**Kick-off: folding hexacopter frame**

An aerial survey and filming company flies its own drones, drives them from site to site and pays for every repair. It wants a six-rotor frame that folds. We supply the bare frame, 300 a year; they fit their own motors and electronics.

**Must fit**
- Opposite motors 860 mm apart; 381 mm propellers, at least 40 mm between neighbouring discs.
- Motors on M3 screws, 16 x 19 mm cross pattern, 20 N thrust each, three 3 mm leads.
- Six-cell battery, 1.6 kg, 170 x 75 x 65 mm.
- Gimbals up to 2 kg, which clamp to two 10 mm rods at 60 mm centres and hang 230 mm below them.
- Flight controller, up to 60 mm square and 40 mm high, on a 30.5 or 45 mm M3 square, under cover. A 9 mm square programming plug must reach the electronics with nothing opened.

**Targets**
- Bare frame folded: within 500 x 420 x 520 mm.
- Bare frame mass: 1.25 kg at most.
- Take-off mass: up to 6 kg.
- One person opens it in a minute, without tools or loose parts.
- At full thrust a motor rises no more than 5 mm. An open arm also takes a 20 N downward push at the motor.
- Lands at 0.5 m/s, up to 5 degrees off level, without damage.
- Works outdoors, in damp grass and dust.
- A crew swaps a broken arm in 15 minutes with hand keys, leaving the motor wiring aside.

**Cost**
Aim for 900 euros to make. We are a small drone maker with an assembly shop, and can call on the usual casting, moulding, printing, composite, sheet-metal, machining and finishing suppliers.

**Design reasoning**

## What the loads come to

Six rotors at 20 N lift 120 N, twice the weight of a 6 kg machine. At each hinge, 20 N acting 313 mm out makes 6.3 N m upward. The hand's push makes the same downward, and the weight of the arm and a 0.2 kg motor adds about 0.7 N m.

Landing is the harder case. I estimate the gear's stiffness at 49 N/mm, so 6 kg at 0.5 m/s gives 59 + √(59² + 49,000 × 6 × 0.5²) = 336 N, or 168 N on each of two legs. At 5 degrees off level one leg can touch first. If it stopped all 6 kg alone, at half the stiffness, it would take 59 + √(59² + 24,500 × 6 × 0.5²) = 260 N.

## Which way the arms fold

From pivot to tip an arm is 352 mm long. Six arms swung flat around the hub, like a pinwheel, would need a circle of about 620 mm, which is too big. Folded upward, they would reach some 730 mm above the floor. The gimbal already needs tall legs, so I fold the arms down into that height. With the pivots 378 mm up, the folded motor boxes hang clear of the floor.

The open arms rise 5 degrees. Four of them fold to 85.5 degrees below level. The two side arms meet the landing gear and stop at 75 degrees, on the head of a bolt in each skid tee. That costs some width, but the folded frame is still only about 433 mm wide.

## Tubes stiff enough for 5 mm

The arms are bought roll-wrapped carbon tubes, 16 mm outside and 14 inside, with a modulus of 70 GPa. At 20 N the tube lets the motor rise 20 × (285.3³ − 65.5³) / (3 × 70,000 × 1,331) = 1.6 mm. A 12 x 10 tube would give 4.1 mm, and the hub and motor plate add an estimated 1.3 mm, so it would miss. Aluminium tube of the same size is as stiff, but makes the arms, legs and skids 163 g heavier. That breaks the mass limit.

Legs and skids use the same 16 mm tube, 360 mm long. The payload rails are 10 x 8 carbon tube, at the gimbals' 60 mm spacing. Clear coat and epoxy-sealed cuts keep damp carbon from corroding the aluminium.

## A hub of two thin plates

Two 1.5 mm plates stand 28 mm apart, with the six hinge brackets as spacers. Thrust becomes a pull in one plate and a push in the other: 20 N × 333 mm / 29.5 mm = 226 N.

Aluminium sheet would add an estimated 200 g and take the frame over its limit. Carbon sheet is several times stiffer, but dearer. I choose phenolic laminate for plates, walls, motor plates and tray: it serves the cost aim, insulates the boards and routs cleanly. The price is a softer hub. Cutter radii and reliefs are drawn into every inside corner.

Six 1.2 mm walls stand on tabs in the plates' slots. The front one has an 11 mm window for the programming plug, with slit rubber behind it against dust and damp. For the same reason the bottom plate has no cooling holes, and slit rubber covers its two holes for the battery lead. Over the top plate sits an ABS dome, vacuum-formed from 1 mm sheet because one simple tool suits 300 a year.

## A hinge that locks itself

Each bracket is milled from 6061, with two cheeks around the arm's lugs. A hardened 4 mm stainless pin passes through both. The lugs have two flat faces: one meets the bracket's inner webs when the arm is open, the other when it is folded, except on the side arms. Thrust therefore goes into solid metal, not into the latch.

A loose locking pin would get lost, and a screwed collar would take too long six times over. So a sprung lever in each bracket drops its hook over a catch pin between the lugs as the arm comes up. The hook's face is tapered 6 degrees and wedges the arm against its stop. A land ahead of the taper has no slope, so load cannot open the hook if the taper slips.

Lifting an arm takes about 2.3 N at the motor. The latch spring, compressed 5.5 mm at 2.6 N/mm, gives 14.3 N on a 7.5 mm lever, or 0.11 N m. Fully pressed it is about 0.15 N m, so a finger on the upper horn, some 30 mm above the pivot, needs 5 N once the arm is lifted off the hook.

The hand's push is what loads the hook: 7.0 N m / 6.5 mm is about 1.1 kN. Latch and hinge sleeve are therefore milled from 7075. The brackets and most other fittings stay in cheaper 6061. Dies for 1,800 brackets a year would still leave the bores to machine, so I mill them.

## Holding tubes without crushing them

The sleeve and the motor box are slit clamps, and a cross bolt through each sets the motor face square. Pinch screws and bolts get only 0.15 N m above running torque, because more dents a 1 mm wall. At the sleeve's bolt hole the arm tube sees 5.9 N m over a net 128 mm³, or 46 MPa, against at least 600 MPa for the plain tube.

## Legs that use both plates

The legs lean 20 degrees and put the skids 390 mm apart. Each foot is 129 mm outboard of its socket, so 168 N makes 22 N m there. One thin plate would bend under that. A brace above each socket joins it to the top plate as well. On the laminate alone its two top screws would bear at 746 N / (2 × 2.5 × 1.5) = 99 MPa, which is too much. Their heads therefore sit on a 1 mm aluminium plate bonded to the laminate. Even if the metal takes it all, it bears 746 / (2 × 2.5 × 1) = 149 MPa, and the glue 746 N / 150 mm² = 5 MPa.

The tees at the skids have closed seats, because a landing on one skid end tries to spread them. It puts an estimated 270 MPa at the tee's bolt hole, above the 240 MPa that 6061-T6 guarantees, so the tees are 7075 as well, which is good for about 450 MPa. A cross bolt holds the leg, and a set screw inside the leg pegs the skid. Rubber caps with a hollow band take the first contact.

## Battery and camera

Four posts carry the tray, with 83 mm between them and 80 mm of height. The rails hang from it in rubber grommets that let a hand slide them to balance the camera. In flight 2 kg of camera could slide them out too, so two slit collars on each rail, one outside each hanger, lock it both ways once it is balanced. At 0.15 N m a collar's screw pulls with about 300 N, which grips the rail with at least 2 × 300 × 0.1 = 60 N. Full thrust on 6 kg gives 20 m/s², so the camera pushes each rail with 20 N at most.

## Leads across the hinge

Motor leads run inside the tube, over a rounded lip in the sleeve, under the fold pin and past the lower latch horn. Their slack hangs in a 14 mm notch in the bottom plate. The notch is open toward the arm, so the folding sleeve has no edge to trap a lead against.

## Assembly and repair

Lead covers, posts and hinges go on the bottom plate first, then the legs and braces, the walls, the top plate, the tray, and the rails with their collars. Arms are built aside and hung last, before the dome. To swap one, the crew holds the fold pin with a 2 mm key, takes out its button screw and draws the pin. All six arms are alike but for two red motor boxes, which mark the nose.

The hook and catch pin must stay free of oil and dry film. The dome's screws go in without threadlocker, which cracks ABS.

## Check against the brief

- **Rotor spacing:** met; 860 mm, with 430 − 381 = 49 mm between discs at the motor faces, and about 46 mm if they sit 30 mm higher, as the motors lean inward.
- **Motor pattern and leads:** the 16 x 19 holes are there, so the pattern is met. Three 3 mm leads have a way through, but how they wear across the hinge is to be tested.
- **Folded size:** met; about 433 x 369 x 460 mm.
- **Mass:** to be tested. I aim at 980 g; the estimate is 1.15 kg, over my aim but under 1.25 kg. Hinge brakes and hinge covers must fit in the 100 g left.
- **Take-off mass:** missed with a 2 kg gimbal. The loads above allow for 6 kg, but a frame at its 1.25 kg limit, battery, a 2 kg gimbal and six 0.2 kg motors already make 6.05 kg. That leaves nothing for propellers, electronics and wiring, so the gimbal may have to be lighter. Would the buyer accept that, a smaller battery or lighter motors?
- **Battery room:** met; 83 mm wide, 77.5 mm high under the screw heads and open at both ends, over a tray 178 mm long.
- **Gimbal room:** met; the rails' undersides are 271 mm up, which leaves 41 mm. The 2 kg load is to be tested; the tray sags an estimated 0.6 mm under the battery.
- **Controller and plug:** met; the top plate has both M3 squares, and the dome leaves about 48 mm at the controller's corners. The 11 mm window lets the plug in between the plates, so the controller above needs a short extension lead.
- **Motor rise:** to be tested; an estimated 3 mm, nearer 4 when opposite arms work against the rest.
- **Downward push:** to be tested; an estimated 285 MPa in the hook. With oil on the taper, the arm would sink about 5 mm at the motor.
- **Landing at 6 kg:** to be tested. By the sums above, the brace plates bear 149 MPa against 6061's 240, and the tees an estimated 270 MPa against about 450. But 260 N on one leg would bring the brace plates to 149 × 260 / 168 = 231 MPa, too near 240 for an estimate. Before release that case must be worked out for braces and tees, and the brace plates made thicker if they need it.
- **One-minute opening:** missed as drawn, because it isn't safe for fingers yet. It needs no tools or loose parts, and the time is to be tested. An arm let go more than about a degree short falls back, and the folded stop has no buffer. That can trap a finger, so each hinge needs a friction brake to let the arm down gently; its drag must be worked out, and makes lifting harder. It must stay too weak to hold up an unlatched arm, which could pass for a locked one.
- **Arm swap:** to be tested.
- **Damp and dust:** missed as drawn. Anodising, sealed tube cuts and the slit rubber covers serve it, and pins, screws and nuts are stainless, because blackened steel may rust. The buyer tapes over any board holes left empty in the bottom plate. But the hinges still let dust and damp reach the electronics. Each needs a soft cover behind it, inside the hub, with the motor leads passing through. How it clears the moving latch must be worked out, and cooling in the closed hub is to be tested.
- **Cost:** not costed; suppliers' prices and assembly time must be added up against the 900 euros before release. Laminate sheet, stock tubes, repeated fittings and a formed dome serve it.

The model that follows has no hinge brakes or hinge covers yet. Both must be in it before release, and the buyer must have answered the gimbal question.

design.py (build123d, millimetres) builds the pieces and their assembly, and ends with product, the parts list, where each made piece names the folder of its shop programs. Its other words: bodies: what moves as one, the first standing still; joins: how the copies of a body hold; joints: a tree, each at 0 in the pose drawn; stops: copies that meet at the end of a range; springs: their two ends; order: each copy with the way it comes from, and how far; show: about six seconds of the product at work; carries: the load of its use; yearly: how many are made in a year; spec: the ratings, loads, sizes and flows of such a product; drives: what moves each axis; tools: tool points with their payload. Part 1 of 2:

FILE: design.py
"""Six-arm umbrella-folding multirotor frame of 860 wheelbase, drawn folded with its nose toward +x.

It is a bare airframe: the buyer adds motors, propellers, controllers, battery and wiring.
"""
from math import asin, atan2, cos, degrees, hypot, pi, radians, sin, tan

from build123d import *


# ---- Stock and fasteners
LAMINATE = "phenolic laminate"
SHEET = 1.5
# Arms, legs, skids and rails are stock roll-wrapped T300 carbon-epoxy tube, lengthwise plies under 3K twill: E 70 GPa and 600 MPa at least.
# It is bought cut to length, +0/-0.05 outside, with a tube's cross holes drilled in one jig; its clear coat and epoxy-sealed cuts insulate it from the metal.
TUBE_D, TUBE_BORE = 16, 14
TUBE_DENSITY = 1.55  # g/cm3
SEAT_D = 16.05  # clamp seat for 16 mm tube
LEAD_IN = 0.4
SLIT = 1
SLIT_SAW_D = 25
M25, M25_CLEAR, M25_HEAD_D, M25_HEAD_H = 2.5, 2.7, 4.5, 2.5
M3, M3_CLEAR = 3, 3.2
M2, M2_CLEAR, M2_SINK_D = 2, 2.5, 4.5  # countersink for ISO 10642
TAP_DEPTH = 6.5  # blind holes for screws 6 long
DOWEL_D, DOWEL_HOLE, DOWEL_SLIP, DOWEL_L = 3, 2.98, 3.03, 16  # ISO 8734 pins: reamed for a press fit, and for a running or bonded one
# Screws and nuts are A2 stainless
# Screws in tapped holes go in with medium threadlocker, except the dome's: it would crack the ABS, so they go in dry and lock by a nylon patch
# The rail collars' screws have a nylon patch too, as they are reset for each camera
# Tightening, above any running torque: pinch screws, collar screws, cross bolts and the tees' set screws 0.15 N m, as more dents the tubes; the dome's screws 0.07 N m

# ---- Main sizes
WHEELBASE = 860
HEIGHT = 460
ARM_ANGLES = [30 + 60 * i for i in range(6)]
RED_ARMS = (30, 330)
SIDE_ARMS = (90, 270)  # these fold down onto the legs
DIHEDRAL = 5
FOLD = 90.5
PIVOT_R, PIVOT_Z = 118.5, 378

# ---- Hub
HUB_H = 28
HUB_Z = 369.5  # top of the bottom plate
DECK_Z = HUB_Z + HUB_H + SHEET  # top of the top plate
BELLY_Z = HUB_Z - SHEET
PLATE_APOTHEM, PLATE_BLEND, PLATE_CORNER = 89, 10, 2
WALL_APOTHEM, WALL_L, WALL_T = 86, 69.6, 1.2
WALL_TAB_AT, WALL_TAB_L, WALL_TAB_H, WALL_RELIEF_D = 26, 7, 1.4, 2.1
WALL_SLOT_W = WALL_T + 0.15
WINDOW, WINDOW_AT, WINDOW_R = 11, 10.5, 1.1
WINDOW_COVER, LEAD_COVER_D, COVER_T, COVER_CUT = 16, 42, 0.5, 0.2  # self-adhesive rubber sheet, slit crosswise with a knife
HORN_SLOT_W, HORN_SLOT_R = 6.6, 0.8
BOARD_SQUARES = (30.5, 45)  # M3 patterns of flight controllers and power boards
DECK_HOLE_D, DECK_WINDOW_R, DECK_SPOKE, DECK_WINDOW_CORNER = 24, (38, 72), 12, 5  # cable windows under the dome
LEAD_HOLE_D, LEAD_HOLE_AT = 36, 50  # ways for the battery lead
PRESS_NUT_HOLE = 4.25  # for M2.5 broaching nuts (KFS2 type), whose knurl cuts its own splines in laminate
NOTCH_W, NOTCH_BACK, NOTCH_CHAMFER = 14, -27, 0.5  # under each hinge, in its coordinates: room for the motor leads and their slack

# ---- Dome
DOME_R = 79.5
DOME_WALL, DOME_FLANGE = 0.75, 0.85  # as formed from 1 mm sheet
DOME_RIM_R, DOME_BLEND = 78.8, 1
EAR_ANGLES = (60, 120, 240, 300)
EAR_AT, EAR_W, EAR_TIP, EAR_CORNER, EAR_BLEND = 81, 8, 84.5, 2, 3.1

# ---- Hinge bracket: origin on the fold axis, x outward, z up
BRACKET_W, CHEEK_GAP, WEB_GAP = 25, 16.4, 9.2
BRACKET_LOW = HUB_Z - PIVOT_Z
BRACKET_TOP = BRACKET_LOW + HUB_H
POST_W = 6
FRONT_POST_X, REAR_POST_X = -11.3, -32.5
NOSE_X = FRONT_POST_X + POST_W / 2  # the plates' corner tabs end here too
BAR_LOW, BAR_TOP = 2, 9
CHEEK_R, CHEEK_TOP, BRACKET_FILLET = 6, 12.5, 2.1
STOP = 5.5  # fold axis to the webs' stop faces, which run down to the bottom plate
WEB_BACK, WEB_LOW = -22.5, -3
FUNNEL_X, FUNNEL_R = -7.5, 6.5  # under the webs, where the motor leads part to pass the lower horn
BRIDGE_X, BRIDGE_LOW, BRIDGE_TOP = REAR_POST_X + POST_W / 2, 4, 11.2  # bridge between the rear posts
WELL_L, WELL_R = 7.5, 3.1  # opening between bridge and webs
WELL_X = BRIDGE_X + WELL_L / 2
BRACKET_SCREW_Y = (BRACKET_W + CHEEK_GAP) / 4
SIGHT_D = 2.5  # shows the catch pin when the arm is fully open
PIN_D, PIN_PLAY, PIN_HEAD_D, PIN_HEAD_H = 4, 0.03, 5.5, 1
PIN_L, PIN_TAP_DEPTH, PIN_CHAMFER = BRACKET_W + 0.15, 8.5, 0.2  # its screw seats on the pin and leaves the cheeks free
PIN_KEY, PIN_KEY_DEPTH, PIN_PILOT_D, PIN_PILOT_DEPTH = 2.05, 2, 2.1, 2.8  # a 2 mm key holds the pin while its screw is turned

# ---- Latch: in the bracket's coordinates, at rest
LATCH_X, LATCH_Z = -18.5, 0  # its pivot
LATCH_SWING, LATCH_SEATED = 17, 6  # fully pressed; wedged on the catch pin
LATCH_W, LATCH_HUB_R = 9, 3
HORN_W, HORN_T, HORN_X, HORN_R, HORN_SWEEP = 5, 2.6, -15.4, 11, 58
HORN_TOP, HORN_LOW = 21.5, -9.5  # where the horns begin to curve
TAIL_X, TAIL_T = -32, 1.8  # the tail rests under the bridge, and keeps the latch upright before the plates are on
LATCH_BODY_TOP = 11
HOOK_TOP = 12.8
HOOK_NOSE, HOOK_RAMP = 5.5, 50  # between the lugs
# After 0.04 of pin play the taper takes up 0.13 of machining error or wear either way; the land ahead of it has no slope, so no load opens the hook.
HOOK_TAPER, HOOK_BITE, HOOK_TAKE_UP, HOOK_LAND, HOOK_ROOT_R = 6, 1.1, 1.7, 1.6, 1.55
# Fold pin, latch pin and cheeks get a dry PTFE film at assembly; hook and catch pin are degreased and stay bare, so that the taper locks itself
CATCH_Z = 6.5  # catch pin above the fold axis, arm open; it is bonded with retaining compound, which leaves the lugs free of hoop stress
SPRING_Z, SPRING_D, SPRING_WIRE, SPRING_COILS, SPRING_FREE = 7.5, 5, 0.7, 10, 22
SPRING_SEAT_D, SPRING_BACK, SPRING_FRONT = 5.2, -33.5, -17  # spring pockets
SPRING_FITTED = SPRING_FRONT - SPRING_BACK

# ---- Arm: origin on the fold axis, x along the tube
ARM_TUBE_L, ARM_TUBE_X = 260, 10
AXIS_Z = 1  # tube's centre line above the fold axis
COLLAR_D = 19  # sleeve, motor collar, leg socket and tee
BOLT_SEAT = 8.8  # centre line to the flats under the cross bolts: two pitches stand out of each lock nut
BOLT_FLAT_L = 6
SLEEVE_START, SLEEVE_END, SLEEVE_BOLT_X = 6.7, 28, 18
# Three motor leads of 3, or a supply pair of 3.5, pass beside the cross bolts, over the sleeve's lip, under the fold pin and on both sides of the lower horn.
SLEEVE_WAY_D, SLEEVE_WAY_END = 13, 6.4
LIP_W, LIP_R, LIP_Z, LIP_CORNER = 9, 3, -8.3, 2  # the leads of a folded arm bend over this, clear of the tube's cut end
FORK_W, LUG_TOP, LUG_HEEL_R, LUG_CORNER = 16.2, 9.4, 6.2, 1
STOP_FLAT_Y = WEB_GAP / 2 - 0.3  # the lugs' lower faces run on into the collar outside this
PINCH_L, PINCH_W, PINCH_DROP, PINCH_AT = 5.5, 8, 14.5, 11.8
SLEEVE_SLIT_X, SLIT_SAW_DROP = 21, 18.5  # where the slitting saw's centre stops

# ---- Motor box: origin where the motor's axis meets the tube's centre line
BOX_TOP, BOX_LOW = 4.5, -10.5
BOX_WALL = 1
MOTOR_X = (WHEELBASE / 2 - PIVOT_R + (AXIS_Z + BOX_TOP + SHEET) * sin(radians(DIHEDRAL))) / cos(radians(DIHEDRAL))
TUBE_END = ARM_TUBE_X + ARM_TUBE_L - MOTOR_X
BOX_ROOT, BOX_TIP = -42.5, 38.5
BOSS_R, BOX_FILLET = 2.8, 3.1
ROOT_BOSS, TIP_BOSS = (BOX_ROOT + BOSS_R, 16.6), (25.5, 21.7)
SIDE_Y = 16.6  # the sides' half width at the root bosses
VENT_FROM, VENT_TO, VENT_H, VENT_CUTTER_D, VENT_BITE = -27, 15, 2, 12, 2.5
COLLAR_START, COLLAR_BOLT_X = -65.5, -62
COLLAR_WAY_D, COLLAR_WAY_Z = 11, -2.3  # way for the motor leads
COLLAR_SLOPE = 3.5  # the tube's seat opens a small window in this slope
COLLAR_EAR = (-59.5, 10.3)  # pinch screws, moved out to clear the bore
COLLAR_EAR_R, COLLAR_EAR_LOW, COLLAR_SPOT_D = 3, -6, 5
NECK_X = -53
FLARE_R = ((BOX_ROOT - NECK_X) ** 2 + (SIDE_Y - COLLAR_D / 2) ** 2) / (2 * SIDE_Y - COLLAR_D)  # leaves the collar at a tangent
COLLAR_SLIT_X, COLLAR_SLIT_Y = -60, 18  # where the slitting saw's centre stops
CHEVRON_TIPS, CHEVRON_L, CHEVRON_Y, CHEVRON_W, CHEVRON_FLOOR = (-54, -48.5), 4.2, 4.6, 1, 6.2
MOTOR_HOLE_D, MOTOR_HOLES_X = 10, (-32, 0, 25)
MOTOR_BOLT_D = 3.1
MOTOR_CROSS = (19, 16)  # standard M3 motor pattern, 16 x 19
MOTOR_SLOT_R, MOTOR_TRIPLE_R = (9.3, 15), 16  # M3 circles of 19 to 30; three on 32

# ---- Battery bay and payload rails
BAY_H, BAY_W = 80, 83
TRAY_Z = BELLY_Z - BAY_H  # top of the tray
TRAY_POST_X, TRAY_POST_W, TRAY_POST_T, TRAY_POST_SCREW = 58.5, 12.5, 4.5, 3.9
TRAY_POST_Y = (BAY_W + TRAY_POST_T) / 2
HEX_R, HEX_PITCH, HEX_COUNT, HEX_CORNER = 3.8, 10, 6, 1.05
POST_RECESS_W, POST_RECESS_L, POST_RECESS_DEPTH, POST_RECESS_AT = 3.2, 8, 0.8, 6
TRAY_FRONT, TRAY_BACK, TRAY_WIDE, TRAY_WAIST, TRAY_LOBE, TRAY_RAMP, TRAY_FILLET = 77, -101, 49.5, 35.5, 12.5, 13.5, 5
STRAP_X, STRAP_Y, STRAP_L, TRAY_SLOT_W = 23.5, 28.7, 27, 2.6
TRAY_HOLE_D, TRAY_CROSS_R = 10, (12, 27)
TRAY_SPARE_HOLES = ((42, 17), (71.5, 22.5))
RAIL_D, RAIL_BORE, RAIL_L, RAIL_BACK, RAIL_Y = 10, 8, 250, -103, 30  # standard gimbal rails, 10 at 60
HANGER_R, HANGER_T, HANGER_BORE, HANGER_SCREW = 10.5, 7.5, 13, 7.5
RAIL_Z = TRAY_Z - SHEET - HANGER_R
GROMMET_D, GROMMET_LIP, GROMMET_BORE, GROMMET_WAIST = 15.5, 1.2, 9.85, 13.1  # squeezed so lightly that a hand slides the rail
RAIL_COLLAR_W, RAIL_COLLAR_DROP, RAIL_COLLAR_L, RAIL_COLLAR_BORE, RAIL_PINCH_AT = 16, 11.5, 6, 10.05, 8
RAIL_COLLAR_X = TRAY_POST_X + HANGER_T / 2 + GROMMET_LIP + RAIL_COLLAR_L / 2  # outside the hangers, against the grommets

# ---- Landing gear: origin on the skid's axis, z up the leg
LEG_LEAN, LEG_L, LEG_START = 20, 360, 12.5
SKID_L, SKID_Y = 360, 195
CAP_L, CAP_END, CAP_BORE = 33, 4.5, 15.6
CAP_BAND_R, CAP_BEAD_R, CAP_NECK_R, CAP_BAND_W, CAP_BEAD_W = 14, 12.8, 11, 10.5, 6
CAP_HOLLOW_R, CAP_HOLLOW_W, CAP_HOLLOW_FLANK = 11.5, 7, 2.5  # the band is a hollow cushion
CAP_RECESS_D, CAP_RECESS_DEPTH = 13, 2.5  # in the closed end, inside the tube's rim
SKID_Z = CAP_BAND_R
TEE_TOP, TEE_RING_D, TEE_W, TEE_BOLT_Z = 30, 19.4, 19.4, 23
TEE_SEAT_D = 16.02  # the leg's seat: a push fit, so that the cross bolt springs its wall onto the tube
TEE_SCREW_L, TEE_SCREW_POINT = 20, 2.3  # set screw inside the leg: it pegs the skid's upper wall and presses the lower one on the ring
TEE_SCREW_Z = TEE_SCREW_L - (TUBE_BORE ** 2 - TEE_SCREW_POINT ** 2) ** 0.5 / 2
LEG_REACH = (BELLY_Z - SKID_Z) / cos(radians(LEG_LEAN))  # skid's axis to the bottom plate
LEG_ROOT_Y = SKID_Y - LEG_REACH * sin(radians(LEG_LEAN))
SOCKET_L, SOCKET_BASE, SOCKET_BOLT_Z, SOCKET_WAY_D = 28, 11, -16.8, 13  # below the plate, along the leg
SOCKET_SCREW_X, SOCKET_SCREW_YS, SOCKET_LOBE_R, SOCKET_BLEND = 9.5, (-9.5, 9.5), 4.5, 4.1
SOCKET_RING_D, SOCKET_STEP = 20, 4.5  # the bar for the inner screws ends just under their holes
SOCKET_FLOOR = LEG_START + LEG_L - LEG_REACH
SOCKET_SLIT_Z = -22  # where the slitting saw's centre stops
BRACE_FOOT, BRACE_FOOT_T, BRACE_FOOT_R = 25, 4, 3  # inside the hub, above each socket
BRACE_W, BRACE_L, BRACE_ROOT_R, BRACE_SCREW_Y = 9, 13, 3, 3.2
BRACE_PLATE_W, BRACE_PLATE_L, BRACE_PLATE_T, BRACE_PLATE_R = 11, 15, 1, 2  # bonded to the top plate under the brace's screw heads

LOW = (Align.CENTER, Align.CENTER, Align.MIN)
HIGH = (Align.CENTER, Align.CENTER, Align.MAX)


def polar(r, angle, about=(0, 0)):
    return about[0] + r * cos(radians(angle)), about[1] + r * sin(radians(angle))


def turned(point, angle, about=(0, 0)):
    dx, dy = point[0] - about[0], point[1] - about[1]
    return polar(hypot(dx, dy), degrees(atan2(dy, dx)) + angle, about)


def mirrored(*points):
    return [(x, side * y) for x, y in points for side in (1, -1)]


def corners(sketch, points):
    return [sketch.vertices().sort_by_distance((*p, 0))[0] for p in points]


def inside_corners(sketch):
    """The sharp corners of a sketch's outline that a cutter can't reach."""
    face, found = sketch.faces()[0], []
    for v in face.outer_wire().vertices():
        if sum(face.is_inside((*polar(0.05, a, (v.X, v.Y)), 0)) for a in range(2, 360, 10)) > 19:
            found.append(v)
    return found


def seat(depth, way_d, way_depth, d=SEAT_D):
    """Cutter for a tube seat with its lead-in and the smaller way behind it; the mouth is at z = 0, the seat above."""
    r = d / 2
    with BuildPart(mode=Mode.PRIVATE) as tool:
        with BuildSketch(Plane.XZ):
            way = [(way_d / 2, depth), (way_d / 2, way_depth), (0, way_depth)] if way_d else [(0, depth)]
            Polygon((0, 0), (r + LEAD_IN, 0), (r, LEAD_IN), (r, depth), *way, align=None)
        revolve(axis=Axis.Z)
    return tool.part


# ---- Places of holes that two pieces share
BRACKET_SCREWS = mirrored((FRONT_POST_X, BRACKET_SCREW_Y), (REAR_POST_X, BRACKET_SCREW_Y))
HUB_SCREWS = [turned((PIVOT_R + x, y), a) for a in ARM_ANGLES for x, y in BRACKET_SCREWS]
EAR_SCREWS = [polar(EAR_AT, a) for a in EAR_ANGLES]
POSTS = mirrored((TRAY_POST_X, TRAY_POST_Y), (-TRAY_POST_X, TRAY_POST_Y))
POST_SCREWS = [(x + side * TRAY_POST_SCREW, y) for x, y in POSTS for side in (1, -1)]
HANGERS = mirrored((TRAY_POST_X, RAIL_Y), (-TRAY_POST_X, RAIL_Y))
HANGER_SCREWS = [(x, y + side * HANGER_SCREW) for x, y in HANGERS for side in (1, -1)]
SOCKET_SCREWS = [(side * SOCKET_SCREW_X, y) for y in SOCKET_SCREW_YS for side in (1, -1)]
LEG_SCREWS = [turned((x, LEG_ROOT_Y + y), a) for a in (0, 180) for x, y in SOCKET_SCREWS]
BRACES = mirrored((0, LEG_ROOT_Y))
BRACE_SCREWS = [(x, y + side * BRACE_SCREW_Y) for x, y in BRACES for side in (1, -1)]
KEY_HOLES = [p for p in LEG_SCREWS + POST_SCREWS if hypot(*p) > DECK_WINDOW_R[1]]  # a key reaches these screws through the top plate
BOX_SCREWS = mirrored(ROOT_BOSS, TIP_BOSS)
CATCH = turned((0, CATCH_Z), -DIHEDRAL)  # in the arm's coordinates
PINCH_X, SOCKET_PINCH_Z = SLEEVE_END - PINCH_L / 2, PINCH_L / 2 - SOCKET_L

# The back of the slot in the top plate stops the pressed latch.
SLOT_FRONT = HORN_X + HORN_T / 2 + 0.4
SLOT_BACK = LATCH_X + (HORN_X - HORN_T / 2 - LATCH_X) / cos(radians(LATCH_SWING)) - (DECK_Z - PIVOT_Z - LATCH_Z) * tan(radians(LATCH_SWING))


# ---- Hub
def hub_blank():
    """What both hub plates share: outline, wall slots and the brackets' screw holes."""
    tab_end = PIVOT_R + NOSE_X
    tab_root = (PLATE_APOTHEM - BRACKET_W / 2 * sin(radians(30))) / cos(radians(30))
    roots = [turned(p, a) for a in ARM_ANGLES for p in mirrored((tab_root, BRACKET_W / 2))]
    ends = [turned(p, a) for a in ARM_ANGLES for p in mirrored((tab_end, BRACKET_W / 2))]
    with BuildSketch(mode=Mode.PRIVATE) as blank:
        RegularPolygon(PLATE_APOTHEM, 6, major_radius=False, rotation=30)
        with PolarLocations(tab_end / 2, 6, start_angle=30):
            Rectangle(tab_end, BRACKET_W)
        fillet(corners(blank, roots), PLATE_BLEND)
        fillet(corners(blank, ends), PLATE_CORNER)
        with PolarLocations(WALL_APOTHEM, 6), Locations(*mirrored((0, WALL_TAB_AT))):
            SlotCenterToCenter(WALL_TAB_L, WALL_SLOT_W, rotation=90, mode=Mode.SUBTRACT)
        with Locations(*HUB_SCREWS):
            Circle(M25_CLEAR / 2, mode=Mode.SUBTRACT)
        for pitch in BOARD_SQUARES:
            with GridLocations(pitch, pitch, 2, 2):
                Circle(M3_CLEAR / 2, mode=Mode.SUBTRACT)
    return blank.sketch


def make_top_plate():
    with BuildSketch(mode=Mode.PRIVATE) as windows:
        Circle(DECK_WINDOW_R[1])
        Circle(DECK_WINDOW_R[0], mode=Mode.SUBTRACT)
        for a in ARM_ANGLES[:3]:
            Rectangle(3 * DECK_WINDOW_R[1], DECK_SPOKE, rotation=a, mode=Mode.SUBTRACT)
        fillet([v for v in windows.vertices() if abs(v.Y) > 0.01], DECK_WINDOW_CORNER)
    with BuildPart() as plate:
        with BuildSketch():
            add(hub_blank())
            with PolarLocations(PIVOT_R + (SLOT_FRONT + SLOT_BACK) / 2, 6, start_angle=30):
                RectangleRounded(SLOT_FRONT - SLOT_BACK, HORN_SLOT_W, HORN_SLOT_R, mode=Mode.SUBTRACT)
            add(windows.sketch, mode=Mode.SUBTRACT)
            Circle(DECK_HOLE_D / 2, mode=Mode.SUBTRACT)
            with Locations(*EAR_SCREWS):
                Circle(PRESS_NUT_HOLE / 2, mode=Mode.SUBTRACT)
            with Locations(*BRACE_SCREWS):
                Circle(M25_CLEAR / 2, mode=Mode.SUBTRACT)
            with Locations(*KEY_HOLES):
                Circle(M3_CLEAR / 2, mode=Mode.SUBTRACT)
        extrude(amount=SHEET)
    return plate.part


def lead_notches():
    """One under each hinge, open toward its arm, so that the folding collar has no edge to close on."""
    with BuildSketch(mode=Mode.PRIVATE) as notches:
        with PolarLocations(PIVOT_R, 6, start_angle=30):
            SlotOverall(-2 * NOTCH_BACK, NOTCH_W)
    return notches.sketch


def make_bottom_plate():
    with BuildPart() as plate:
        with BuildSketch():
            add(hub_blank())
            add(lead_notches(), mode=Mode.SUBTRACT)
            with PolarLocations(LEAD_HOLE_AT, 2):
                Circle(LEAD_HOLE_D / 2, mode=Mode.SUBTRACT)
            with Locations(*POST_SCREWS):
                Circle(M25_CLEAR / 2, mode=Mode.SUBTRACT)
            with Locations(*LEG_SCREWS):
                Circle(M3_CLEAR / 2, mode=Mode.SUBTRACT)
        extrude(amount=SHEET)
        with BuildSketch(Plane.XY.offset(SHEET - NOTCH_CHAMFER)):
            add(lead_notches())
        extrude(amount=SHEET, taper=-45, mode=Mode.SUBTRACT)
    return plate.part


def wall_blank():
    height = HUB_H - 0.1  # the brackets space the plates
    with BuildSketch(mode=Mode.PRIVATE) as blank:
        Rectangle(WALL_L, height)
        with GridLocations(2 * WALL_TAB_AT, 0, 2, 1):
            Rectangle(WALL_TAB_L, height + 2 * WALL_TAB_H)
            with GridLocations(WALL_TAB_L + WALL_RELIEF_D, 0, 2, 1), GridLocations(0, height + WALL_RELIEF_D, 1, 2):
                SlotCenterToCenter(WALL_RELIEF_D, WALL_RELIEF_D, rotation=90, mode=Mode.SUBTRACT)  # cutter reliefs
    return blank.sketch


def make_side_wall():
    with BuildPart() as wall:
        extrude(wall_blank(), amount=WALL_T)
    return wall.part


def make_front_wall():
    with BuildPart() as wall:
        with BuildSketch():
            add(wall_blank())
            with Locations((WINDOW_AT, 0)):
                RectangleRounded(WINDOW, WINDOW, WINDOW_R, mode=Mode.SUBTRACT)
        extrude(amount=WALL_T)
    return wall.part


def make_window_cover():
    """Slit from corner to corner of the window, so that the plug pushes through."""
    with BuildPart() as cover:
        with BuildSketch():
            Rectangle(WINDOW_COVER, WINDOW_COVER)
            for a in (45, 135):
                Rectangle(WINDOW * 2 ** 0.5, COVER_CUT, rotation=a, mode=Mode.SUBTRACT)
        extrude(amount=COVER_T)
    return cover.part


def make_lead_cover():
    with BuildPart() as cover:
        with BuildSketch():
            Circle(LEAD_COVER_D / 2)
            for a in (0, 90):
                Rectangle(LEAD_HOLE_D - 4, COVER_CUT, rotation=a, mode=Mode.SUBTRACT)
        extrude(amount=COVER_T)
    return cover.part


def dome_profile(wall, flange=0, reach=DOME_R + 10):
    """Half section of a sphere's cap that blends into a flange; wall = 0 is the dome's inside."""
    centre, r = HEIGHT - DECK_Z - DOME_R, DOME_R - DOME_WALL + wall
    foot = polar(r, degrees(asin((flange - centre) / r)), (0, centre))
    with BuildSketch(mode=Mode.PRIVATE) as section:
        with BuildLine():
            RadiusArc((0, centre + r), foot, r)
            Polyline(foot, (reach, flange), (reach, -1), (0, -1), (0, centre + r))
        make_face()
        fillet(corners(section, [foot]), DOME_BLEND + DOME_WALL - wall)
    return section.sketch


def dome_trim():
    with BuildSketch(mode=Mode.PRIVATE) as trim:
        Circle(DOME_RIM_R)
        with Locations(*[Rot(0, 0, a) * Pos(EAR_TIP / 2, 0) for a in EAR_ANGLES]):
            RectangleRounded(EAR_TIP, EAR_W, EAR_CORNER)
        fillet(inside_corners(trim), EAR_BLEND)
    return trim.sketch


def make_dome():
    with BuildPart() as dome:
        with BuildSketch(Plane.XZ):
            add(dome_profile(DOME_WALL, DOME_FLANGE))
            add(dome_profile(0), mode=Mode.SUBTRACT)
        revolve(axis=Axis.Z)
        extrude(dome_trim(), amount=DOME_R, mode=Mode.INTERSECT)
        with Locations(*EAR_SCREWS):
            Hole(M25_CLEAR / 2)
    return dome.part


# ---- Hinge
def bracket_side():
    """Side plate: two posts, the bar between them and the cheek."""
    a, b, c = REAR_POST_X - POST_W / 2, REAR_POST_X + POST_W / 2, FRONT_POST_X - POST_W / 2
    low, top = BRACKET_LOW, BRACKET_TOP
    with BuildSketch(mode=Mode.PRIVATE) as side:
        Polygon((a, low), (b, low), (b, BAR_LOW), (c, BAR_LOW), (c, low), (NOSE_X, low), (NOSE_X, -CHEEK_R), (CHEEK_R, -CHEEK_R),
                (CHEEK_R, CHEEK_TOP), (NOSE_X, CHEEK_TOP), (NOSE_X, top), (c, top), (c, BAR_TOP), (b, BAR_TOP), (b, top), (a, top), align=None)
        fillet(corners(side, [(CHEEK_R, -CHEEK_R)]), CHEEK_R)
        fillet(corners(side, [(b, BAR_LOW), (c, BAR_LOW), (b, BAR_TOP), (c, BAR_TOP), (NOSE_X, -CHEEK_R), (NOSE_X, CHEEK_TOP), (CHEEK_R, CHEEK_TOP)]), BRACKET_FILLET)
    return side.sketch


def bracket_web():
    """Inner web: carries the latch pin, and stops the arm at both ends of its fold."""
    post = FRONT_POST_X - POST_W / 2
    with BuildSketch(mode=Mode.PRIVATE) as web:
        Polygon((BRIDGE_X, BRIDGE_LOW), (WELL_X, BRIDGE_LOW), (WELL_X, BAR_LOW), (WEB_BACK, BAR_LOW), (WEB_BACK, WEB_LOW), (post, WEB_LOW),
                (post, BRACKET_LOW), (-STOP, BRACKET_LOW), (-STOP, BAR_TOP), (BRIDGE_X, BAR_TOP), align=None)
        fillet(corners(web, [(WEB_BACK, WEB_LOW), (WEB_BACK, BAR_LOW)]), BRACKET_FILLET)
    return web.sketch


def make_bracket():
    with BuildPart() as bracket:
        with BuildSketch(Plane.XZ):
            add(bracket_side())
        extrude(amount=BRACKET_W / 2, both=True)
        Box(100, CHEEK_GAP, 100, mode=Mode.SUBTRACT)
        with BuildSketch(Plane.XZ):
            add(bracket_web())
        extrude(amount=CHEEK_GAP / 2, both=True)
        Box(100, WEB_GAP, 100, mode=Mode.SUBTRACT)
        with Locations((REAR_POST_X, 0, BRIDGE_LOW)):
            Box(POST_W, CHEEK_GAP, BRIDGE_TOP - BRIDGE_LOW, align=LOW)
        with BuildSketch(), Locations((WELL_X, 0)):
            RectangleRounded(WELL_L, CHEEK_GAP, WELL_R)
        extrude(amount=HUB_H, both=True, mode=Mode.SUBTRACT)
        with BuildSketch(Plane.XY.offset(WEB_LOW)), Locations((FUNNEL_X, 0)):
            RectangleRounded(BRACKET_W, CHEEK_GAP, FUNNEL_R, align=(Align.MAX, Align.CENTER))
        extrude(amount=BRACKET_LOW - WEB_LOW, mode=Mode.SUBTRACT)
        with BuildSketch():
            Polygon(*mirrored((CHEEK_R - LEAD_IN, CHEEK_GAP / 2)), *mirrored((CHEEK_R + LEAD_IN, -CHEEK_GAP / 2 - 2 * LEAD_IN)), align=None)
        extrude(amount=HUB_H, both=True, mode=Mode.SUBTRACT)
        with BuildSketch(Plane.XZ):
            Circle(PIN_D / 2)
            with Locations((0, CATCH_Z)):
                Circle(SIGHT_D / 2)
            with Locations((LATCH_X, LATCH_Z)):
                Circle(DOWEL_HOLE / 2)
        extrude(amount=BRACKET_W, both=True, mode=Mode.SUBTRACT)
        rims = bracket.edges().filter_by(GeomType.CIRCLE).filter_by(lambda e: abs(e.radius - PIN_D / 2) < 0.01)
        chamfer(rims.sort_by(Axis.Y)[-1], PIN_CHAMFER)
        with Locations(Plane.YZ.offset(SPRING_BACK)), Locations((0, SPRING_Z)):
            Cylinder(SPRING_SEAT_D / 2, POST_W, align=LOW, mode=Mode.SUBTRACT)
        for z in (BRACKET_LOW, BRACKET_TOP):
            with Locations(*[(x, y, z) for x, y in BRACKET_SCREWS]):
                Cylinder(M25 / 2, 2 * TAP_DEPTH, mode=Mode.SUBTRACT)
    return bracket.part


def latch_horns():
    centre_x = HORN_X - HORN_R
    with BuildSketch(mode=Mode.PRIVATE) as horns:
        with Locations((HORN_X, (HORN_TOP + HORN_LOW) / 2)):
            Rectangle(HORN_T, HORN_TOP - HORN_LOW)
        for z, sweep in ((HORN_TOP, HORN_SWEEP), (HORN_LOW, -HORN_SWEEP)):
            with BuildLine(mode=Mode.PRIVATE) as bow:
                CenterArc((centre_x, z), HORN_R, 0, sweep)
            SlotArc(bow.wire(), HORN_T)
    return horns.sketch


def latch_tail():
    root, tip = (LATCH_X, BRIDGE_LOW), [(TAIL_X, BRIDGE_LOW), (TAIL_X, BRIDGE_LOW - TAIL_T)]
    with BuildSketch(mode=Mode.PRIVATE) as tail:
        Polygon((LATCH_X, LATCH_Z), (HORN_X, SPRING_Z), (LATCH_X, SPRING_Z), root, *tip, align=None)
        fillet(corners(tail, [root]), HOOK_ROOT_R)
        fillet(corners(tail, tip), TAIL_T / 3)
    return tail.sketch


def latch_body():
    """Hub, spring seat and hook. The rising catch pin lifts the hook by its ramp; the hook snaps over it by its land, and the taper then wedges the arm against the stop."""
    pivot = (LATCH_X, LATCH_Z)
    pin = turned((0, CATCH_Z), -LATCH_SEATED, pivot)
    normal = degrees(atan2(pin[1] - LATCH_Z, pin[0] - LATCH_X)) + HOOK_TAPER
    touch = polar(DOWEL_D / 2, normal, pin)
    reach = hypot(touch[0] - LATCH_X, touch[1] - LATCH_Z)
    cam_centre = polar(-reach, normal, touch)  # set off from the pivot, so that the taper is the same all along the face
    knee, throat = [turned(touch, degrees(along / reach), cam_centre) for along in (-HOOK_BITE, HOOK_TAKE_UP + DOWEL_D / 2)]
    land, tip = [turned(knee, -degrees(along / reach), pivot) for along in (HOOK_LAND / 2, HOOK_LAND)]
    ramp_end = (HOOK_NOSE, tip[1] + (HOOK_NOSE - tip[0]) * tan(radians(HOOK_RAMP)))
    back, front = LATCH_X, HORN_X + HORN_T / 2
    belly = (front, throat[1] - (throat[0] - front) * tan(radians(normal)))
    with BuildSketch(mode=Mode.PRIVATE) as body:
        with BuildLine():
            Polyline(tip, ramp_end, (HOOK_NOSE, HOOK_TOP), (0, HOOK_TOP), (front, LATCH_BODY_TOP), (back, LATCH_BODY_TOP),
                     (back, LATCH_Z - LATCH_HUB_R), (front, LATCH_Z - LATCH_HUB_R), belly, throat)
            ThreePointArc(throat, touch, knee)
            ThreePointArc(knee, land, tip)
        make_face()
        fillet(corners(body, [throat]), HOOK_ROOT_R)
        fillet(corners(body, [belly]), BRACKET_FILLET)
        fillet(corners(body, [(HOOK_NOSE, HOOK_TOP)]), 2)
        fillet(corners(body, [tip]), 0.3)
        with Locations(pivot):
            Circle(LATCH_HUB_R)
        fillet(corners(body, [(back, LATCH_Z + LATCH_HUB_R)]), HOOK_ROOT_R)
    return body.sketch


def make_latch():
    with BuildPart() as latch:
        with BuildSketch(Plane.XZ):
            add(latch_horns())
            add(latch_tail())
        extrude(amount=HORN_W / 2, both=True)
        with BuildSketch(Plane.XZ):
            add(latch_body())
        extrude(amount=LATCH_W / 2, both=True)
        with BuildSketch(Plane.XZ), Locations((LATCH_X, LATCH_Z)):
            Circle(DOWEL_SLIP / 2)
        extrude(amount=LATCH_W, both=True, mode=Mode.SUBTRACT)
        with Locations(Plane.YZ.offset(SPRING_FRONT)), Locations((0, SPRING_Z)):
            Cylinder(SPRING_SEAT_D / 2, LATCH_W, align=HIGH, mode=Mode.SUBTRACT)
    return latch.part


def make_latch_spring():
    with BuildPart() as spring:
        with BuildSketch():
            Circle(SPRING_D / 2)
            Circle(SPRING_D / 2 - SPRING_WIRE, mode=Mode.SUBTRACT)
        extrude(amount=SPRING_FITTED)
    return spring.part


def sleeve_lug():
    """The lug's back face stops the open arm and its lower face the folded one."""
    heel = polar(STOP / cos(radians(FOLD / 2)), 180 + FOLD / 2 - DIHEDRAL)
    back = (heel[0] + (LUG_TOP - heel[1]) * tan(radians(DIHEDRAL)), LUG_TOP)
    root = (SLEEVE_START, heel[1] - (SLEEVE_START - heel[0]) * tan(radians(90 + DIHEDRAL - FOLD)))
    with BuildSketch(mode=Mode.PRIVATE) as lug:
        Polygon(heel, root, (SLEEVE_START, LUG_TOP), back, align=None)
        fillet(corners(lug, [heel]), LUG_HEEL_R)
        fillet(corners(lug, [back]), LUG_CORNER)
    return lug.sketch


def stop_flat():
    """What the collar loses under each lug, so that the folded arm lies flat on the whole height of the web."""
    with BuildSketch(mode=Mode.PRIVATE) as flat, Locations(Rot(0, 0, FOLD - DIHEDRAL - 90) * Pos(BRACKET_FILLET - BRACKET_LOW, -STOP)):
        RectangleRounded(COLLAR_D / 2, COLLAR_D / 2, BRACKET_FILLET, align=(Align.MAX, Align.MAX))
    return flat.sketch


def bolt_flats(at, centre=0):
    """Seats for a cross bolt's head and nut, as a side view: the tube's axis runs along x at height centre."""
    with BuildSketch(mode=Mode.PRIVATE) as flats:
        with Locations((at, centre)), GridLocations(0, 2 * BOLT_SEAT + 6, 1, 2):
            RectangleRounded(BOLT_FLAT_L + 2 * BRACKET_FILLET, 6, BRACKET_FILLET)
    return flats.sketch


def make_sleeve():
    with BuildPart() as sleeve:
        with BuildSketch(Plane.XZ):
            add(sleeve_lug())
        extrude(amount=FORK_W / 2, both=True)
        Box(4 * STOP, WEB_GAP, 4 * COLLAR_D, mode=Mode.SUBTRACT)
        with BuildSketch(Plane.YZ.offset(SLEEVE_START)), Locations((0, AXIS_Z)):
            Circle(COLLAR_D / 2)
        extrude(amount=SLEEVE_END - SLEEVE_START)
        for side in (1, -1):
            with BuildSketch(Plane.XZ.offset(side * STOP_FLAT_Y)):
                add(stop_flat())
            extrude(amount=side * COLLAR_D, mode=Mode.SUBTRACT)
        with BuildSketch(Plane.XZ):
            add(bolt_flats(SLEEVE_BOLT_X, AXIS_Z))
        extrude(amount=COLLAR_D, both=True, mode=Mode.SUBTRACT)
        with Locations((PINCH_X, 0, AXIS_Z)):
            Box(PINCH_L, PINCH_W, PINCH_DROP, align=HIGH)
        with Locations(Plane((SLEEVE_END, 0, AXIS_Z), z_dir=(-1, 0, 0))):
            add(seat(SLEEVE_END - ARM_TUBE_X, SLEEVE_WAY_D, SLEEVE_END - SLEEVE_WAY_END), mode=Mode.SUBTRACT)
        with BuildSketch(Plane.YZ.offset(ARM_TUBE_X)), Locations((0, LIP_Z + LIP_R)):
            RectangleRounded(LIP_W, LIP_W, LIP_CORNER, align=(Align.CENTER, Align.MIN))
        revolve(axis=Axis((ARM_TUBE_X, 0, LIP_Z), (0, -1, 0)), revolution_arc=100, mode=Mode.SUBTRACT)
        with BuildSketch(Plane.XZ), Locations((SLEEVE_SLIT_X + 10, AXIS_Z - SLIT_SAW_DROP)):
            SlotCenterToCenter(20, SLIT_SAW_D)
        extrude(amount=SLIT / 2, both=True, mode=Mode.SUBTRACT)
        with BuildSketch(Plane.XZ):
            Circle(PIN_D / 2)
            with Locations(CATCH):
                Circle(DOWEL_SLIP / 2)
            with Locations((PINCH_X, AXIS_Z - PINCH_AT)):
                Circle(M25 / 2)
        extrude(amount=COLLAR_D, both=True, mode=Mode.SUBTRACT)
        with BuildSketch(Plane.XZ), Locations((PINCH_X, AXIS_Z - PINCH_AT)):
            Circle(M25_CLEAR / 2)
        extrude(amount=-PINCH_W, mode=Mode.SUBTRACT)
        with Locations((SLEEVE_BOLT_X, 0, 0)):
            Hole(M25_CLEAR / 2)
    return sleeve.part


def make_fold_pin():
    with BuildPart() as pin:
        Cylinder(PIN_HEAD_D / 2, PIN_HEAD_H, align=LOW)
        Cylinder((PIN_D - PIN_PLAY) / 2, PIN_L, align=HIGH)
        ends = pin.edges().sort_by(Axis.Z)
        chamfer([ends[0], ends[-1]], PIN_CHAMFER)
        with Locations((0, 0, -PIN_L)):
            Cylinder(M25 / 2, PIN_TAP_DEPTH, align=LOW, mode=Mode.SUBTRACT)
        with Locations((0, 0, PIN_HEAD_H)):
            Hole(PIN_PILOT_D / 2, PIN_PILOT_DEPTH)
        with BuildSketch(Plane.XY.offset(PIN_HEAD_H)):
            RegularPolygon(PIN_KEY / 2, 6, major_radius=False)
        extrude(amount=-PIN_KEY_DEPTH, mode=Mode.SUBTRACT)
    return pin.part


# ---- Tubes: bought carbon
def tube(length, holes=(), d=TUBE_D, bore=TUBE_BORE):
    """A tube along x from 0, with bolt holes along z."""
    with BuildPart() as cut_length:
        with BuildSketch(Plane.YZ):
            Circle(d / 2)
            Circle(bore / 2, mode=Mode.SUBTRACT)
        extrude(amount=length)
        for x in holes:
            with Locations((x, 0, 0)):
                Cylinder(M25_CLEAR / 2, 2 * d, mode=Mode.SUBTRACT)
    return cut_length.part


ARM_TUBE_HOLES = (SLEEVE_BOLT_X - ARM_TUBE_X, MOTOR_X + COLLAR_BOLT_X - ARM_TUBE_X)
LEG_TUBE_HOLES = (TEE_BOLT_Z - LEG_START, LEG_REACH + SOCKET_BOLT_Z - LEG_START)


def make_arm_tube():
    return tube(ARM_TUBE_L, ARM_TUBE_HOLES)


def make_leg_tube():
    return tube(LEG_L, LEG_TUBE_HOLES)


def make_skid_tube():
    with BuildPart() as skid:
        add(tube(SKID_L))
        with Locations((SKID_L / 2, 0, 0)):
            Cylinder(M3_CLEAR / 2, TUBE_D, align=LOW, mode=Mode.SUBTRACT)
    return skid.part


def make_rail():
    return tube(RAIL_L, d=RAIL_D, bore=RAIL_BORE)


# ---- Motor box
SIDE_FROM = (ROOT_BOSS[0], SIDE_Y)
SIDE_TO = (TIP_BOSS[0], TIP_BOSS[1] + BOSS_R - 0.5)
SIDE_SLOPE = (SIDE_TO[1] - SIDE_FROM[1]) / (SIDE_TO[0] - SIDE_FROM[0])


def box_plan(inset=0):
    """The box's tapered sides and round tip, without its bosses."""
    (x0, y0), (x1, y1) = SIDE_FROM, SIDE_TO
    with BuildSketch(mode=Mode.PRIVATE) as plan:
        with BuildLine():
            Polyline((x1, -y1), (x0, -y0), (BOX_ROOT, -y0), (BOX_ROOT, y0), (x0, y0), (x1, y1))
            ThreePointArc((x1, y1), (BOX_TIP, 0), (x1, -y1))
        make_face()
        if inset:
            offset(amount=-inset, kind=Kind.INTERSECTION)
    return plan.sketch


def box_outline():
    with BuildSketch(mode=Mode.PRIVATE) as outline:
        add(box_plan())
        with Locations(*BOX_SCREWS):
            Circle(BOSS_R)
        fillet(inside_corners(outline), BOX_FILLET)
    return outline.sketch


def box_room():
    with BuildSketch(mode=Mode.PRIVATE) as room:
        add(box_plan(BOX_WALL))
        with Locations(*BOX_SCREWS):
            Circle(BOSS_R - 0.3, mode=Mode.SUBTRACT)
        offset(amount=-BOX_FILLET, kind=Kind.ARC)
        offset(amount=BOX_FILLET, kind=Kind.ARC)
    return room.sketch


def neck_plan():
    """The collar from above: its two ears, and the flare into the box."""
    r, flare = COLLAR_D / 2, (BOX_ROOT, SIDE_Y)
    with BuildSketch(mode=Mode.PRIVATE) as plan:
        with BuildLine():
            Polyline((NECK_X, r), (COLLAR_START, r), (COLLAR_START, -r), (NECK_X, -r))
            RadiusArc((NECK_X, -r), (flare[0], -flare[1]), FLARE_R)
            Line((flare[0], -flare[1]), flare)
            RadiusArc(flare, (NECK_X, r), FLARE_R)
        make_face()
        with Locations(*mirrored(COLLAR_EAR)):
            Circle(COLLAR_EAR_R)
        fillet(inside_corners(plan), BRACKET_FILLET)
    return plan.sketch


def chevrons():
    """Centre lines of the V slots in the collar."""
    return [[(x - CHEVRON_L, CHEVRON_Y), (x, 0), (x - CHEVRON_L, -CHEVRON_Y)] for x in CHEVRON_TIPS]


def vent_path(side):
    """Centre line of the keyseat cutter that opens the long slot in one side."""
    stand_off = (VENT_CUTTER_D / 2 - VENT_BITE) * hypot(1, SIDE_SLOPE)
    return [(x, side * (SIDE_Y + (x - SIDE_FROM[0]) * SIDE_SLOPE + stand_off)) for x in (VENT_FROM, VENT_TO)]


def slot_between(a, b, width):
    with BuildSketch(mode=Mode.PRIVATE) as slot:
        SlotCenterPoint(((a[0] + b[0]) / 2, (a[1] + b[1]) / 2), b, width)
    return slot.sketch


def make_motor_box():
    r = COLLAR_D / 2
    with BuildPart() as box:
        with BuildSketch(Plane.XY.offset(BOX_LOW)):
            add(neck_plan())
        extrude(amount=BOX_TOP - BOX_LOW)
        with BuildSketch(Plane.XZ):
            Polygon((COLLAR_START, COLLAR_EAR_LOW), (COLLAR_START, BOX_LOW), (BOX_ROOT, BOX_LOW), (NECK_X, COLLAR_EAR_LOW), align=None)
        extrude(amount=30, both=True, mode=Mode.SUBTRACT)
        with BuildSketch(Plane.YZ.offset(COLLAR_START)):
            Circle(r)
        extrude(amount=BOX_ROOT - COLLAR_START)
        with BuildSketch(Plane.XZ):
            Polygon((BOX_ROOT - COLLAR_SLOPE, r), (BOX_ROOT, r - COLLAR_SLOPE), (BOX_ROOT, r), align=None)
        extrude(amount=r, both=True, mode=Mode.SUBTRACT)
        with BuildSketch(Plane.XY.offset(BOX_LOW)):
            add(box_outline())
            add(box_room(), mode=Mode.SUBTRACT)
            with Locations(*BOX_SCREWS):
                Circle(M25 / 2, mode=Mode.SUBTRACT)
        extrude(amount=BOX_TOP - BOX_LOW)
        with BuildSketch(Plane.XY.offset((BOX_TOP + BOX_LOW) / 2)):
            for side in (1, -1):
                add(slot_between(*vent_path(side), VENT_CUTTER_D))
        extrude(amount=VENT_H / 2, both=True, mode=Mode.SUBTRACT)
        with Locations(Plane.YZ.offset(COLLAR_START)):
            add(seat(TUBE_END - COLLAR_START, 0, 0), mode=Mode.SUBTRACT)
        with Locations(Plane.YZ.offset(BOX_ROOT)), Locations((0, COLLAR_WAY_Z)):
            Cylinder(COLLAR_WAY_D / 2, 12, mode=Mode.SUBTRACT)
        with BuildSketch(), Locations(*mirrored((COLLAR_SLIT_X - 10, COLLAR_SLIT_Y))):
            SlotCenterToCenter(20, SLIT_SAW_D)
        extrude(amount=SLIT / 2, both=True, mode=Mode.SUBTRACT)
        with Locations(*mirrored(COLLAR_EAR)):
            Cylinder(M25_CLEAR / 2, r, align=LOW, mode=Mode.SUBTRACT)
            Cylinder(M25 / 2, r, align=HIGH, mode=Mode.SUBTRACT)
            with Locations((0, 0, BOX_TOP)):
                Cylinder(COLLAR_SPOT_D / 2, r, align=LOW, mode=Mode.SUBTRACT)
        with Locations((COLLAR_BOLT_X, 0, 0)):
            Hole(M25_CLEAR / 2)
        for way in (1, -1):
            with BuildSketch(Plane.XY.offset(way * BOLT_SEAT)), Locations((COLLAR_BOLT_X, 0)):
                Circle(BOLT_FLAT_L / 2)
            extrude(amount=way, mode=Mode.SUBTRACT)
            with BuildSketch(Plane.XY.offset(way * CHEVRON_FLOOR)):
                for left, tip, right in chevrons():
                    add(slot_between(left, tip, CHEVRON_W))
                    add(slot_between(right, tip, CHEVRON_W))
            extrude(amount=way * r, mode=Mode.SUBTRACT)
    return box.part


MOTOR_BOLTS = ([(side * MOTOR_CROSS[0] / 2, 0) for side in (1, -1)] + mirrored((0, MOTOR_CROSS[1] / 2))
               + [polar(MOTOR_TRIPLE_R, a) for a in (60, 180, 300)])


def make_motor_plate():
    with BuildPart() as plate:
        with BuildSketch():
            add(box_outline())
            with Locations(*[(x, 0) for x in MOTOR_HOLES_X]):
                Circle(MOTOR_HOLE_D / 2, mode=Mode.SUBTRACT)
            with Locations(*MOTOR_BOLTS):
                Circle(MOTOR_BOLT_D / 2, mode=Mode.SUBTRACT)
            with PolarLocations(sum(MOTOR_SLOT_R) / 2, 4, start_angle=45):
                SlotCenterToCenter(MOTOR_SLOT_R[1] - MOTOR_SLOT_R[0], MOTOR_BOLT_D, mode=Mode.SUBTRACT)
            with Locations(*BOX_SCREWS):
                Circle(M25_CLEAR / 2, mode=Mode.SUBTRACT)
        extrude(amount=SHEET)
    return plate.part

# ---- Battery bay
def make_tray():
    inner, outer = TRAY_POST_X - TRAY_LOBE, TRAY_POST_X + TRAY_LOBE
    edge = [(TRAY_FRONT, TRAY_WIDE), (inner, TRAY_WIDE), (inner - TRAY_RAMP, TRAY_WAIST), (TRAY_RAMP - inner, TRAY_WAIST),
            (-inner, TRAY_WIDE), (-outer, TRAY_WIDE), (-outer - TRAY_RAMP, TRAY_WAIST), (TRAY_BACK, TRAY_WAIST)]
    with BuildPart() as tray:
        with BuildSketch() as plan:
            Polygon(*edge, *[(x, -y) for x, y in reversed(edge)], align=None)
            fillet(plan.vertices(), TRAY_FILLET)
            Circle(TRAY_HOLE_D / 2, mode=Mode.SUBTRACT)
            with PolarLocations(sum(TRAY_CROSS_R) / 2, 4, start_angle=45):
                SlotCenterToCenter(TRAY_CROSS_R[1] - TRAY_CROSS_R[0], TRAY_SLOT_W, mode=Mode.SUBTRACT)
            with GridLocations(2 * STRAP_X, 2 * STRAP_Y, 2, 2):
                SlotOverall(STRAP_L, TRAY_SLOT_W, mode=Mode.SUBTRACT)
            with Locations(*POST_SCREWS, *mirrored(*TRAY_SPARE_HOLES)):
                Circle(M25_CLEAR / 2, mode=Mode.SUBTRACT)
        extrude(amount=SHEET)
        with Locations(*[(x, y, SHEET) for x, y in HANGER_SCREWS]):
            CounterSinkHole(M2_CLEAR / 2, M2_SINK_D / 2, counter_sink_angle=90)  # the battery lies flat on the tray
    return tray.part


def make_tray_post():
    """Lies along y, its outer face up."""
    with BuildPart() as post:
        Box(TRAY_POST_W, BAY_H, TRAY_POST_T)
        with BuildSketch() as holes:
            with GridLocations(0, HEX_PITCH, 1, HEX_COUNT):
                RegularPolygon(HEX_R, 6, rotation=30)
            fillet(holes.vertices(), HEX_CORNER)
        extrude(amount=TRAY_POST_T, both=True, mode=Mode.SUBTRACT)
        with BuildSketch(Plane.XY.offset(TRAY_POST_T / 2)), GridLocations(0, BAY_H - 2 * POST_RECESS_AT, 1, 2):
            SlotOverall(POST_RECESS_L, POST_RECESS_W, rotation=90)
        extrude(amount=-POST_RECESS_DEPTH, mode=Mode.SUBTRACT)
        with GridLocations(2 * TRAY_POST_SCREW, BAY_H, 2, 2):
            Cylinder(M25 / 2, 2 * TAP_DEPTH, rotation=(90, 0, 0), mode=Mode.SUBTRACT)
    return post.part


def make_hanger():
    """The rail runs along z; the face toward +y lies against the tray."""
    with BuildPart() as hanger:
        with BuildSketch():
            Circle(HANGER_R)
            Rectangle(2 * HANGER_R, HANGER_R, align=(Align.CENTER, Align.MIN))
            Circle(HANGER_BORE / 2, mode=Mode.SUBTRACT)
        extrude(amount=HANGER_T / 2, both=True)
        chamfer([e for e in hanger.edges().filter_by(GeomType.CIRCLE) if e.radius < HANGER_R - 1], LEAD_IN)
        with Locations((HANGER_SCREW, HANGER_R), (-HANGER_SCREW, HANGER_R)):
            Cylinder(M2 / 2, 2 * TAP_DEPTH, rotation=(90, 0, 0), mode=Mode.SUBTRACT)
    return hanger.part


def make_grommet():
    with BuildPart() as grommet:
        Cylinder(GROMMET_D / 2, HANGER_T + 2 * GROMMET_LIP)
        fillet(grommet.edges().filter_by(GeomType.CIRCLE), GROMMET_LIP / 2)
        with BuildSketch():
            Circle(GROMMET_D)
            Circle(GROMMET_WAIST / 2, mode=Mode.SUBTRACT)
        extrude(amount=HANGER_T / 2, both=True, mode=Mode.SUBTRACT)
        Hole(GROMMET_BORE / 2)
        chamfer(grommet.edges().filter_by(GeomType.CIRCLE).filter_by(lambda e: abs(e.radius - GROMMET_BORE / 2) < 0.01), LEAD_IN)
    return grommet.part


def make_rail_collar():
    """The rail runs along z; the slit and its pinch screw lie toward -y."""
    with BuildPart() as collar:
        with BuildSketch() as plan:
            Circle(RAIL_COLLAR_W / 2)
            Rectangle(RAIL_COLLAR_W, RAIL_COLLAR_DROP, align=(Align.CENTER, Align.MAX))
            fillet(corners(plan, [(side * RAIL_COLLAR_W / 2, -RAIL_COLLAR_DROP) for side in (1, -1)]), 1)
            Circle(RAIL_COLLAR_BORE / 2, mode=Mode.SUBTRACT)
            Rectangle(SLIT, 2 * RAIL_COLLAR_DROP, align=(Align.CENTER, Align.MAX), mode=Mode.SUBTRACT)
        extrude(amount=RAIL_COLLAR_L / 2, both=True)
        with Locations(Plane.YZ), Locations((-RAIL_PINCH_AT, 0)):
            Cylinder(M25_CLEAR / 2, RAIL_COLLAR_W, align=LOW, mode=Mode.SUBTRACT)
            Cylinder(M25 / 2, RAIL_COLLAR_W, align=HIGH, mode=Mode.SUBTRACT)
    return collar.part


# ---- Landing gear
def socket_plan(bar=True):
    """The base, seen along the leg: a bar for the inner screws, or below it a rib in line with the pinch lug, and a lobe for each outer screw."""
    inner, outer = [y * cos(radians(LEG_LEAN)) - TAP_DEPTH / 2 * sin(radians(LEG_LEAN)) for y in SOCKET_SCREW_YS]
    with BuildSketch(mode=Mode.PRIVATE) as plan:
        Circle(SOCKET_RING_D / 2)
        with Locations((0, inner)):
            if bar:
                SlotCenterToCenter(2 * SOCKET_SCREW_X, 2 * SOCKET_LOBE_R)
            else:
                Rectangle(PINCH_W, 2 * SOCKET_LOBE_R)
        with Locations((SOCKET_SCREW_X, outer), (-SOCKET_SCREW_X, outer)):
            Circle(SOCKET_LOBE_R)
        offset(amount=SOCKET_BLEND, kind=Kind.ARC)
        offset(amount=-SOCKET_BLEND, kind=Kind.ARC)
    return plan.sketch


def socket_notches():
    """From the side: the flats for the cross bolt, between the base and the pinch lug."""
    with BuildSketch(mode=Mode.PRIVATE) as notches:
        with Locations(*[(side * (BOLT_SEAT + 5), -SOCKET_BASE) for side in (1, -1)]):
            RectangleRounded(10, SOCKET_L - SOCKET_BASE - PINCH_L, BRACKET_FILLET, align=(Align.CENTER, Align.MAX))
    return notches.sketch


def make_leg_socket():
    """z runs up the leg; the origin lies on the face that bears on the bottom plate."""
    face = Plane.XY.rotated((-LEG_LEAN, 0, 0))
    with BuildPart() as socket:
        with BuildSketch() as collar:
            Circle(COLLAR_D / 2)
            Rectangle(PINCH_W, PINCH_DROP, align=(Align.CENTER, Align.MAX))
            fillet(inside_corners(collar), BRACKET_FILLET)
        extrude(amount=-SOCKET_L)
        with BuildSketch(Plane.YZ):
            add(socket_notches())
        extrude(amount=COLLAR_D, both=True, mode=Mode.SUBTRACT)
        with BuildSketch(Plane.XY.offset(-SOCKET_BASE)):
            add(socket_plan(bar=False))
        extrude(amount=SOCKET_BASE - SOCKET_STEP)
        with BuildSketch(Plane.XY.offset(-SOCKET_STEP)):
            add(socket_plan())
        extrude(amount=2 * SOCKET_BASE)
        split(bisect_by=face, keep=Keep.BOTTOM)
        with Locations((0, 0, -SOCKET_L)):
            add(seat(SOCKET_L + SOCKET_FLOOR, SOCKET_WAY_D, SOCKET_L + SOCKET_BASE), mode=Mode.SUBTRACT)
        with BuildSketch(Plane.YZ), Locations((-SLIT_SAW_DROP, SOCKET_SLIT_Z - 10)):
            SlotCenterToCenter(20, SLIT_SAW_D, rotation=90)
        extrude(amount=SLIT / 2, both=True, mode=Mode.SUBTRACT)
        with Locations(Plane.YZ), Locations((-PINCH_AT, SOCKET_PINCH_Z)):
            Cylinder(M25_CLEAR / 2, PINCH_W, align=LOW, mode=Mode.SUBTRACT)
            Cylinder(M25 / 2, PINCH_W, align=HIGH, mode=Mode.SUBTRACT)
        with Locations((0, 0, SOCKET_BOLT_Z)):
            Cylinder(M25_CLEAR / 2, 2 * COLLAR_D, rotation=(90, 0, 0), mode=Mode.SUBTRACT)
        with Locations(face), Locations(*SOCKET_SCREWS):
            Cylinder(M3 / 2, TAP_DEPTH, align=HIGH, mode=Mode.SUBTRACT)
    return socket.part


def make_leg_brace():
    """Its foot is clamped by the socket's screws and its post is screwed to the top plate, so that both plates take the leg's moment."""
    with BuildPart() as brace:
        with BuildSketch():
            RectangleRounded(BRACE_FOOT, BRACE_FOOT, BRACE_FOOT_R)
            with Locations(*SOCKET_SCREWS):
                Circle(M3_CLEAR / 2, mode=Mode.SUBTRACT)
        extrude(amount=BRACE_FOOT_T)
        with BuildSketch():
            SlotOverall(BRACE_L, BRACE_W, rotation=90)
        extrude(amount=HUB_H)
        foot = brace.faces().filter_by(Plane.XY).sort_by(Axis.Z)[1]
        fillet(foot.inner_wires().sort_by(SortBy.LENGTH)[-1].edges(), BRACE_ROOT_R)
        with Locations(Plane.XY.offset(HUB_H)), Locations(*mirrored((0, BRACE_SCREW_Y))):
            Hole(M25 / 2, TAP_DEPTH + 1)  # for screws 8 long, through both plates
    return brace.part


def make_brace_plate():
    with BuildPart() as plate:
        with BuildSketch():
            RectangleRounded(BRACE_PLATE_W, BRACE_PLATE_L, BRACE_PLATE_R)
            with Locations(*mirrored((0, BRACE_SCREW_Y))):
                Circle(M25_CLEAR / 2, mode=Mode.SUBTRACT)
        extrude(amount=BRACE_PLATE_T)
    return plate.part


def make_tee():
    """Both seats are closed rings, which bear a landing on one end of the skid. A cross bolt holds the leg, and a set screw the skid."""
    with BuildPart() as tee:
        Cylinder(COLLAR_D / 2, TEE_TOP, align=LOW)
        Cylinder(TEE_RING_D / 2, TEE_W, rotation=(0, 90, 0))
        with Locations(Plane.YZ.offset(-TEE_W / 2)):
            add(seat(TEE_W, 0, 0), mode=Mode.SUBTRACT)
        with Locations(Plane((0, 0, TEE_TOP), z_dir=(0, 0, -1))):
            add(seat(TEE_TOP - LEG_START, 0, 0, TEE_SEAT_D), mode=Mode.SUBTRACT)
        with Locations((0, 0, LEG_START)):
            Cylinder(M3 / 2, LEG_START, align=HIGH, mode=Mode.SUBTRACT)
        for side in (1, -1):
            with Locations(Plane((0, side * BOLT_SEAT, TEE_BOLT_Z), z_dir=(0, side, 0))):
                Cylinder(BOLT_FLAT_L / 2, 1, align=LOW, mode=Mode.SUBTRACT)
                Cylinder(M25_CLEAR / 2, BOLT_SEAT, align=HIGH, mode=Mode.SUBTRACT)
    return tee.part


def cap_outside():
    """Half section of a skid cap without its bore; its mouth is at 0."""
    band_from, band_to = (CAP_L - CAP_BAND_W) / 2, (CAP_L + CAP_BAND_W) / 2
    beads = [(CAP_BEAD_R, 0), (CAP_BEAD_R, CAP_BEAD_W), (CAP_BEAD_R, CAP_L - CAP_BEAD_W), (CAP_BEAD_R, CAP_L)]
    band = [(CAP_BAND_R, band_from), (CAP_BAND_R, band_to)]
    with BuildSketch(mode=Mode.PRIVATE) as half:
        Polygon((0, 0), *beads[:2], (CAP_NECK_R, CAP_BEAD_W + 0.8), (CAP_NECK_R, band_from - 0.3), *band, (CAP_NECK_R, band_to + 0.3),
                (CAP_NECK_R, CAP_L - CAP_BEAD_W - 0.8), *beads[2:], (0, CAP_L), align=None)
        fillet(corners(half, [beads[0], beads[3]]), 2.5)
        fillet(corners(half, beads[1:3] + band), 1)
    return half.sketch


def cap_inside():
    """Half section of a skid cap's bore, which grips the tube on both sides of the cushion."""
    r, floor = CAP_BORE / 2, CAP_L - CAP_END
    hollow = [(CAP_HOLLOW_R, (CAP_L + side * CAP_HOLLOW_W) / 2) for side in (-1, 1)]
    recess = [(CAP_RECESS_D / 2, floor), (CAP_RECESS_D / 2, floor + CAP_RECESS_DEPTH), (0, floor + CAP_RECESS_DEPTH)]
    with BuildSketch(mode=Mode.PRIVATE) as half:
        Polygon((0, 0), (r, 0), (r, hollow[0][1] - CAP_HOLLOW_FLANK), *hollow, (r, hollow[1][1] + CAP_HOLLOW_FLANK), (r, floor), *recess, align=None)
        fillet(corners(half, [*hollow, recess[1]]), 1)
    return half.sketch
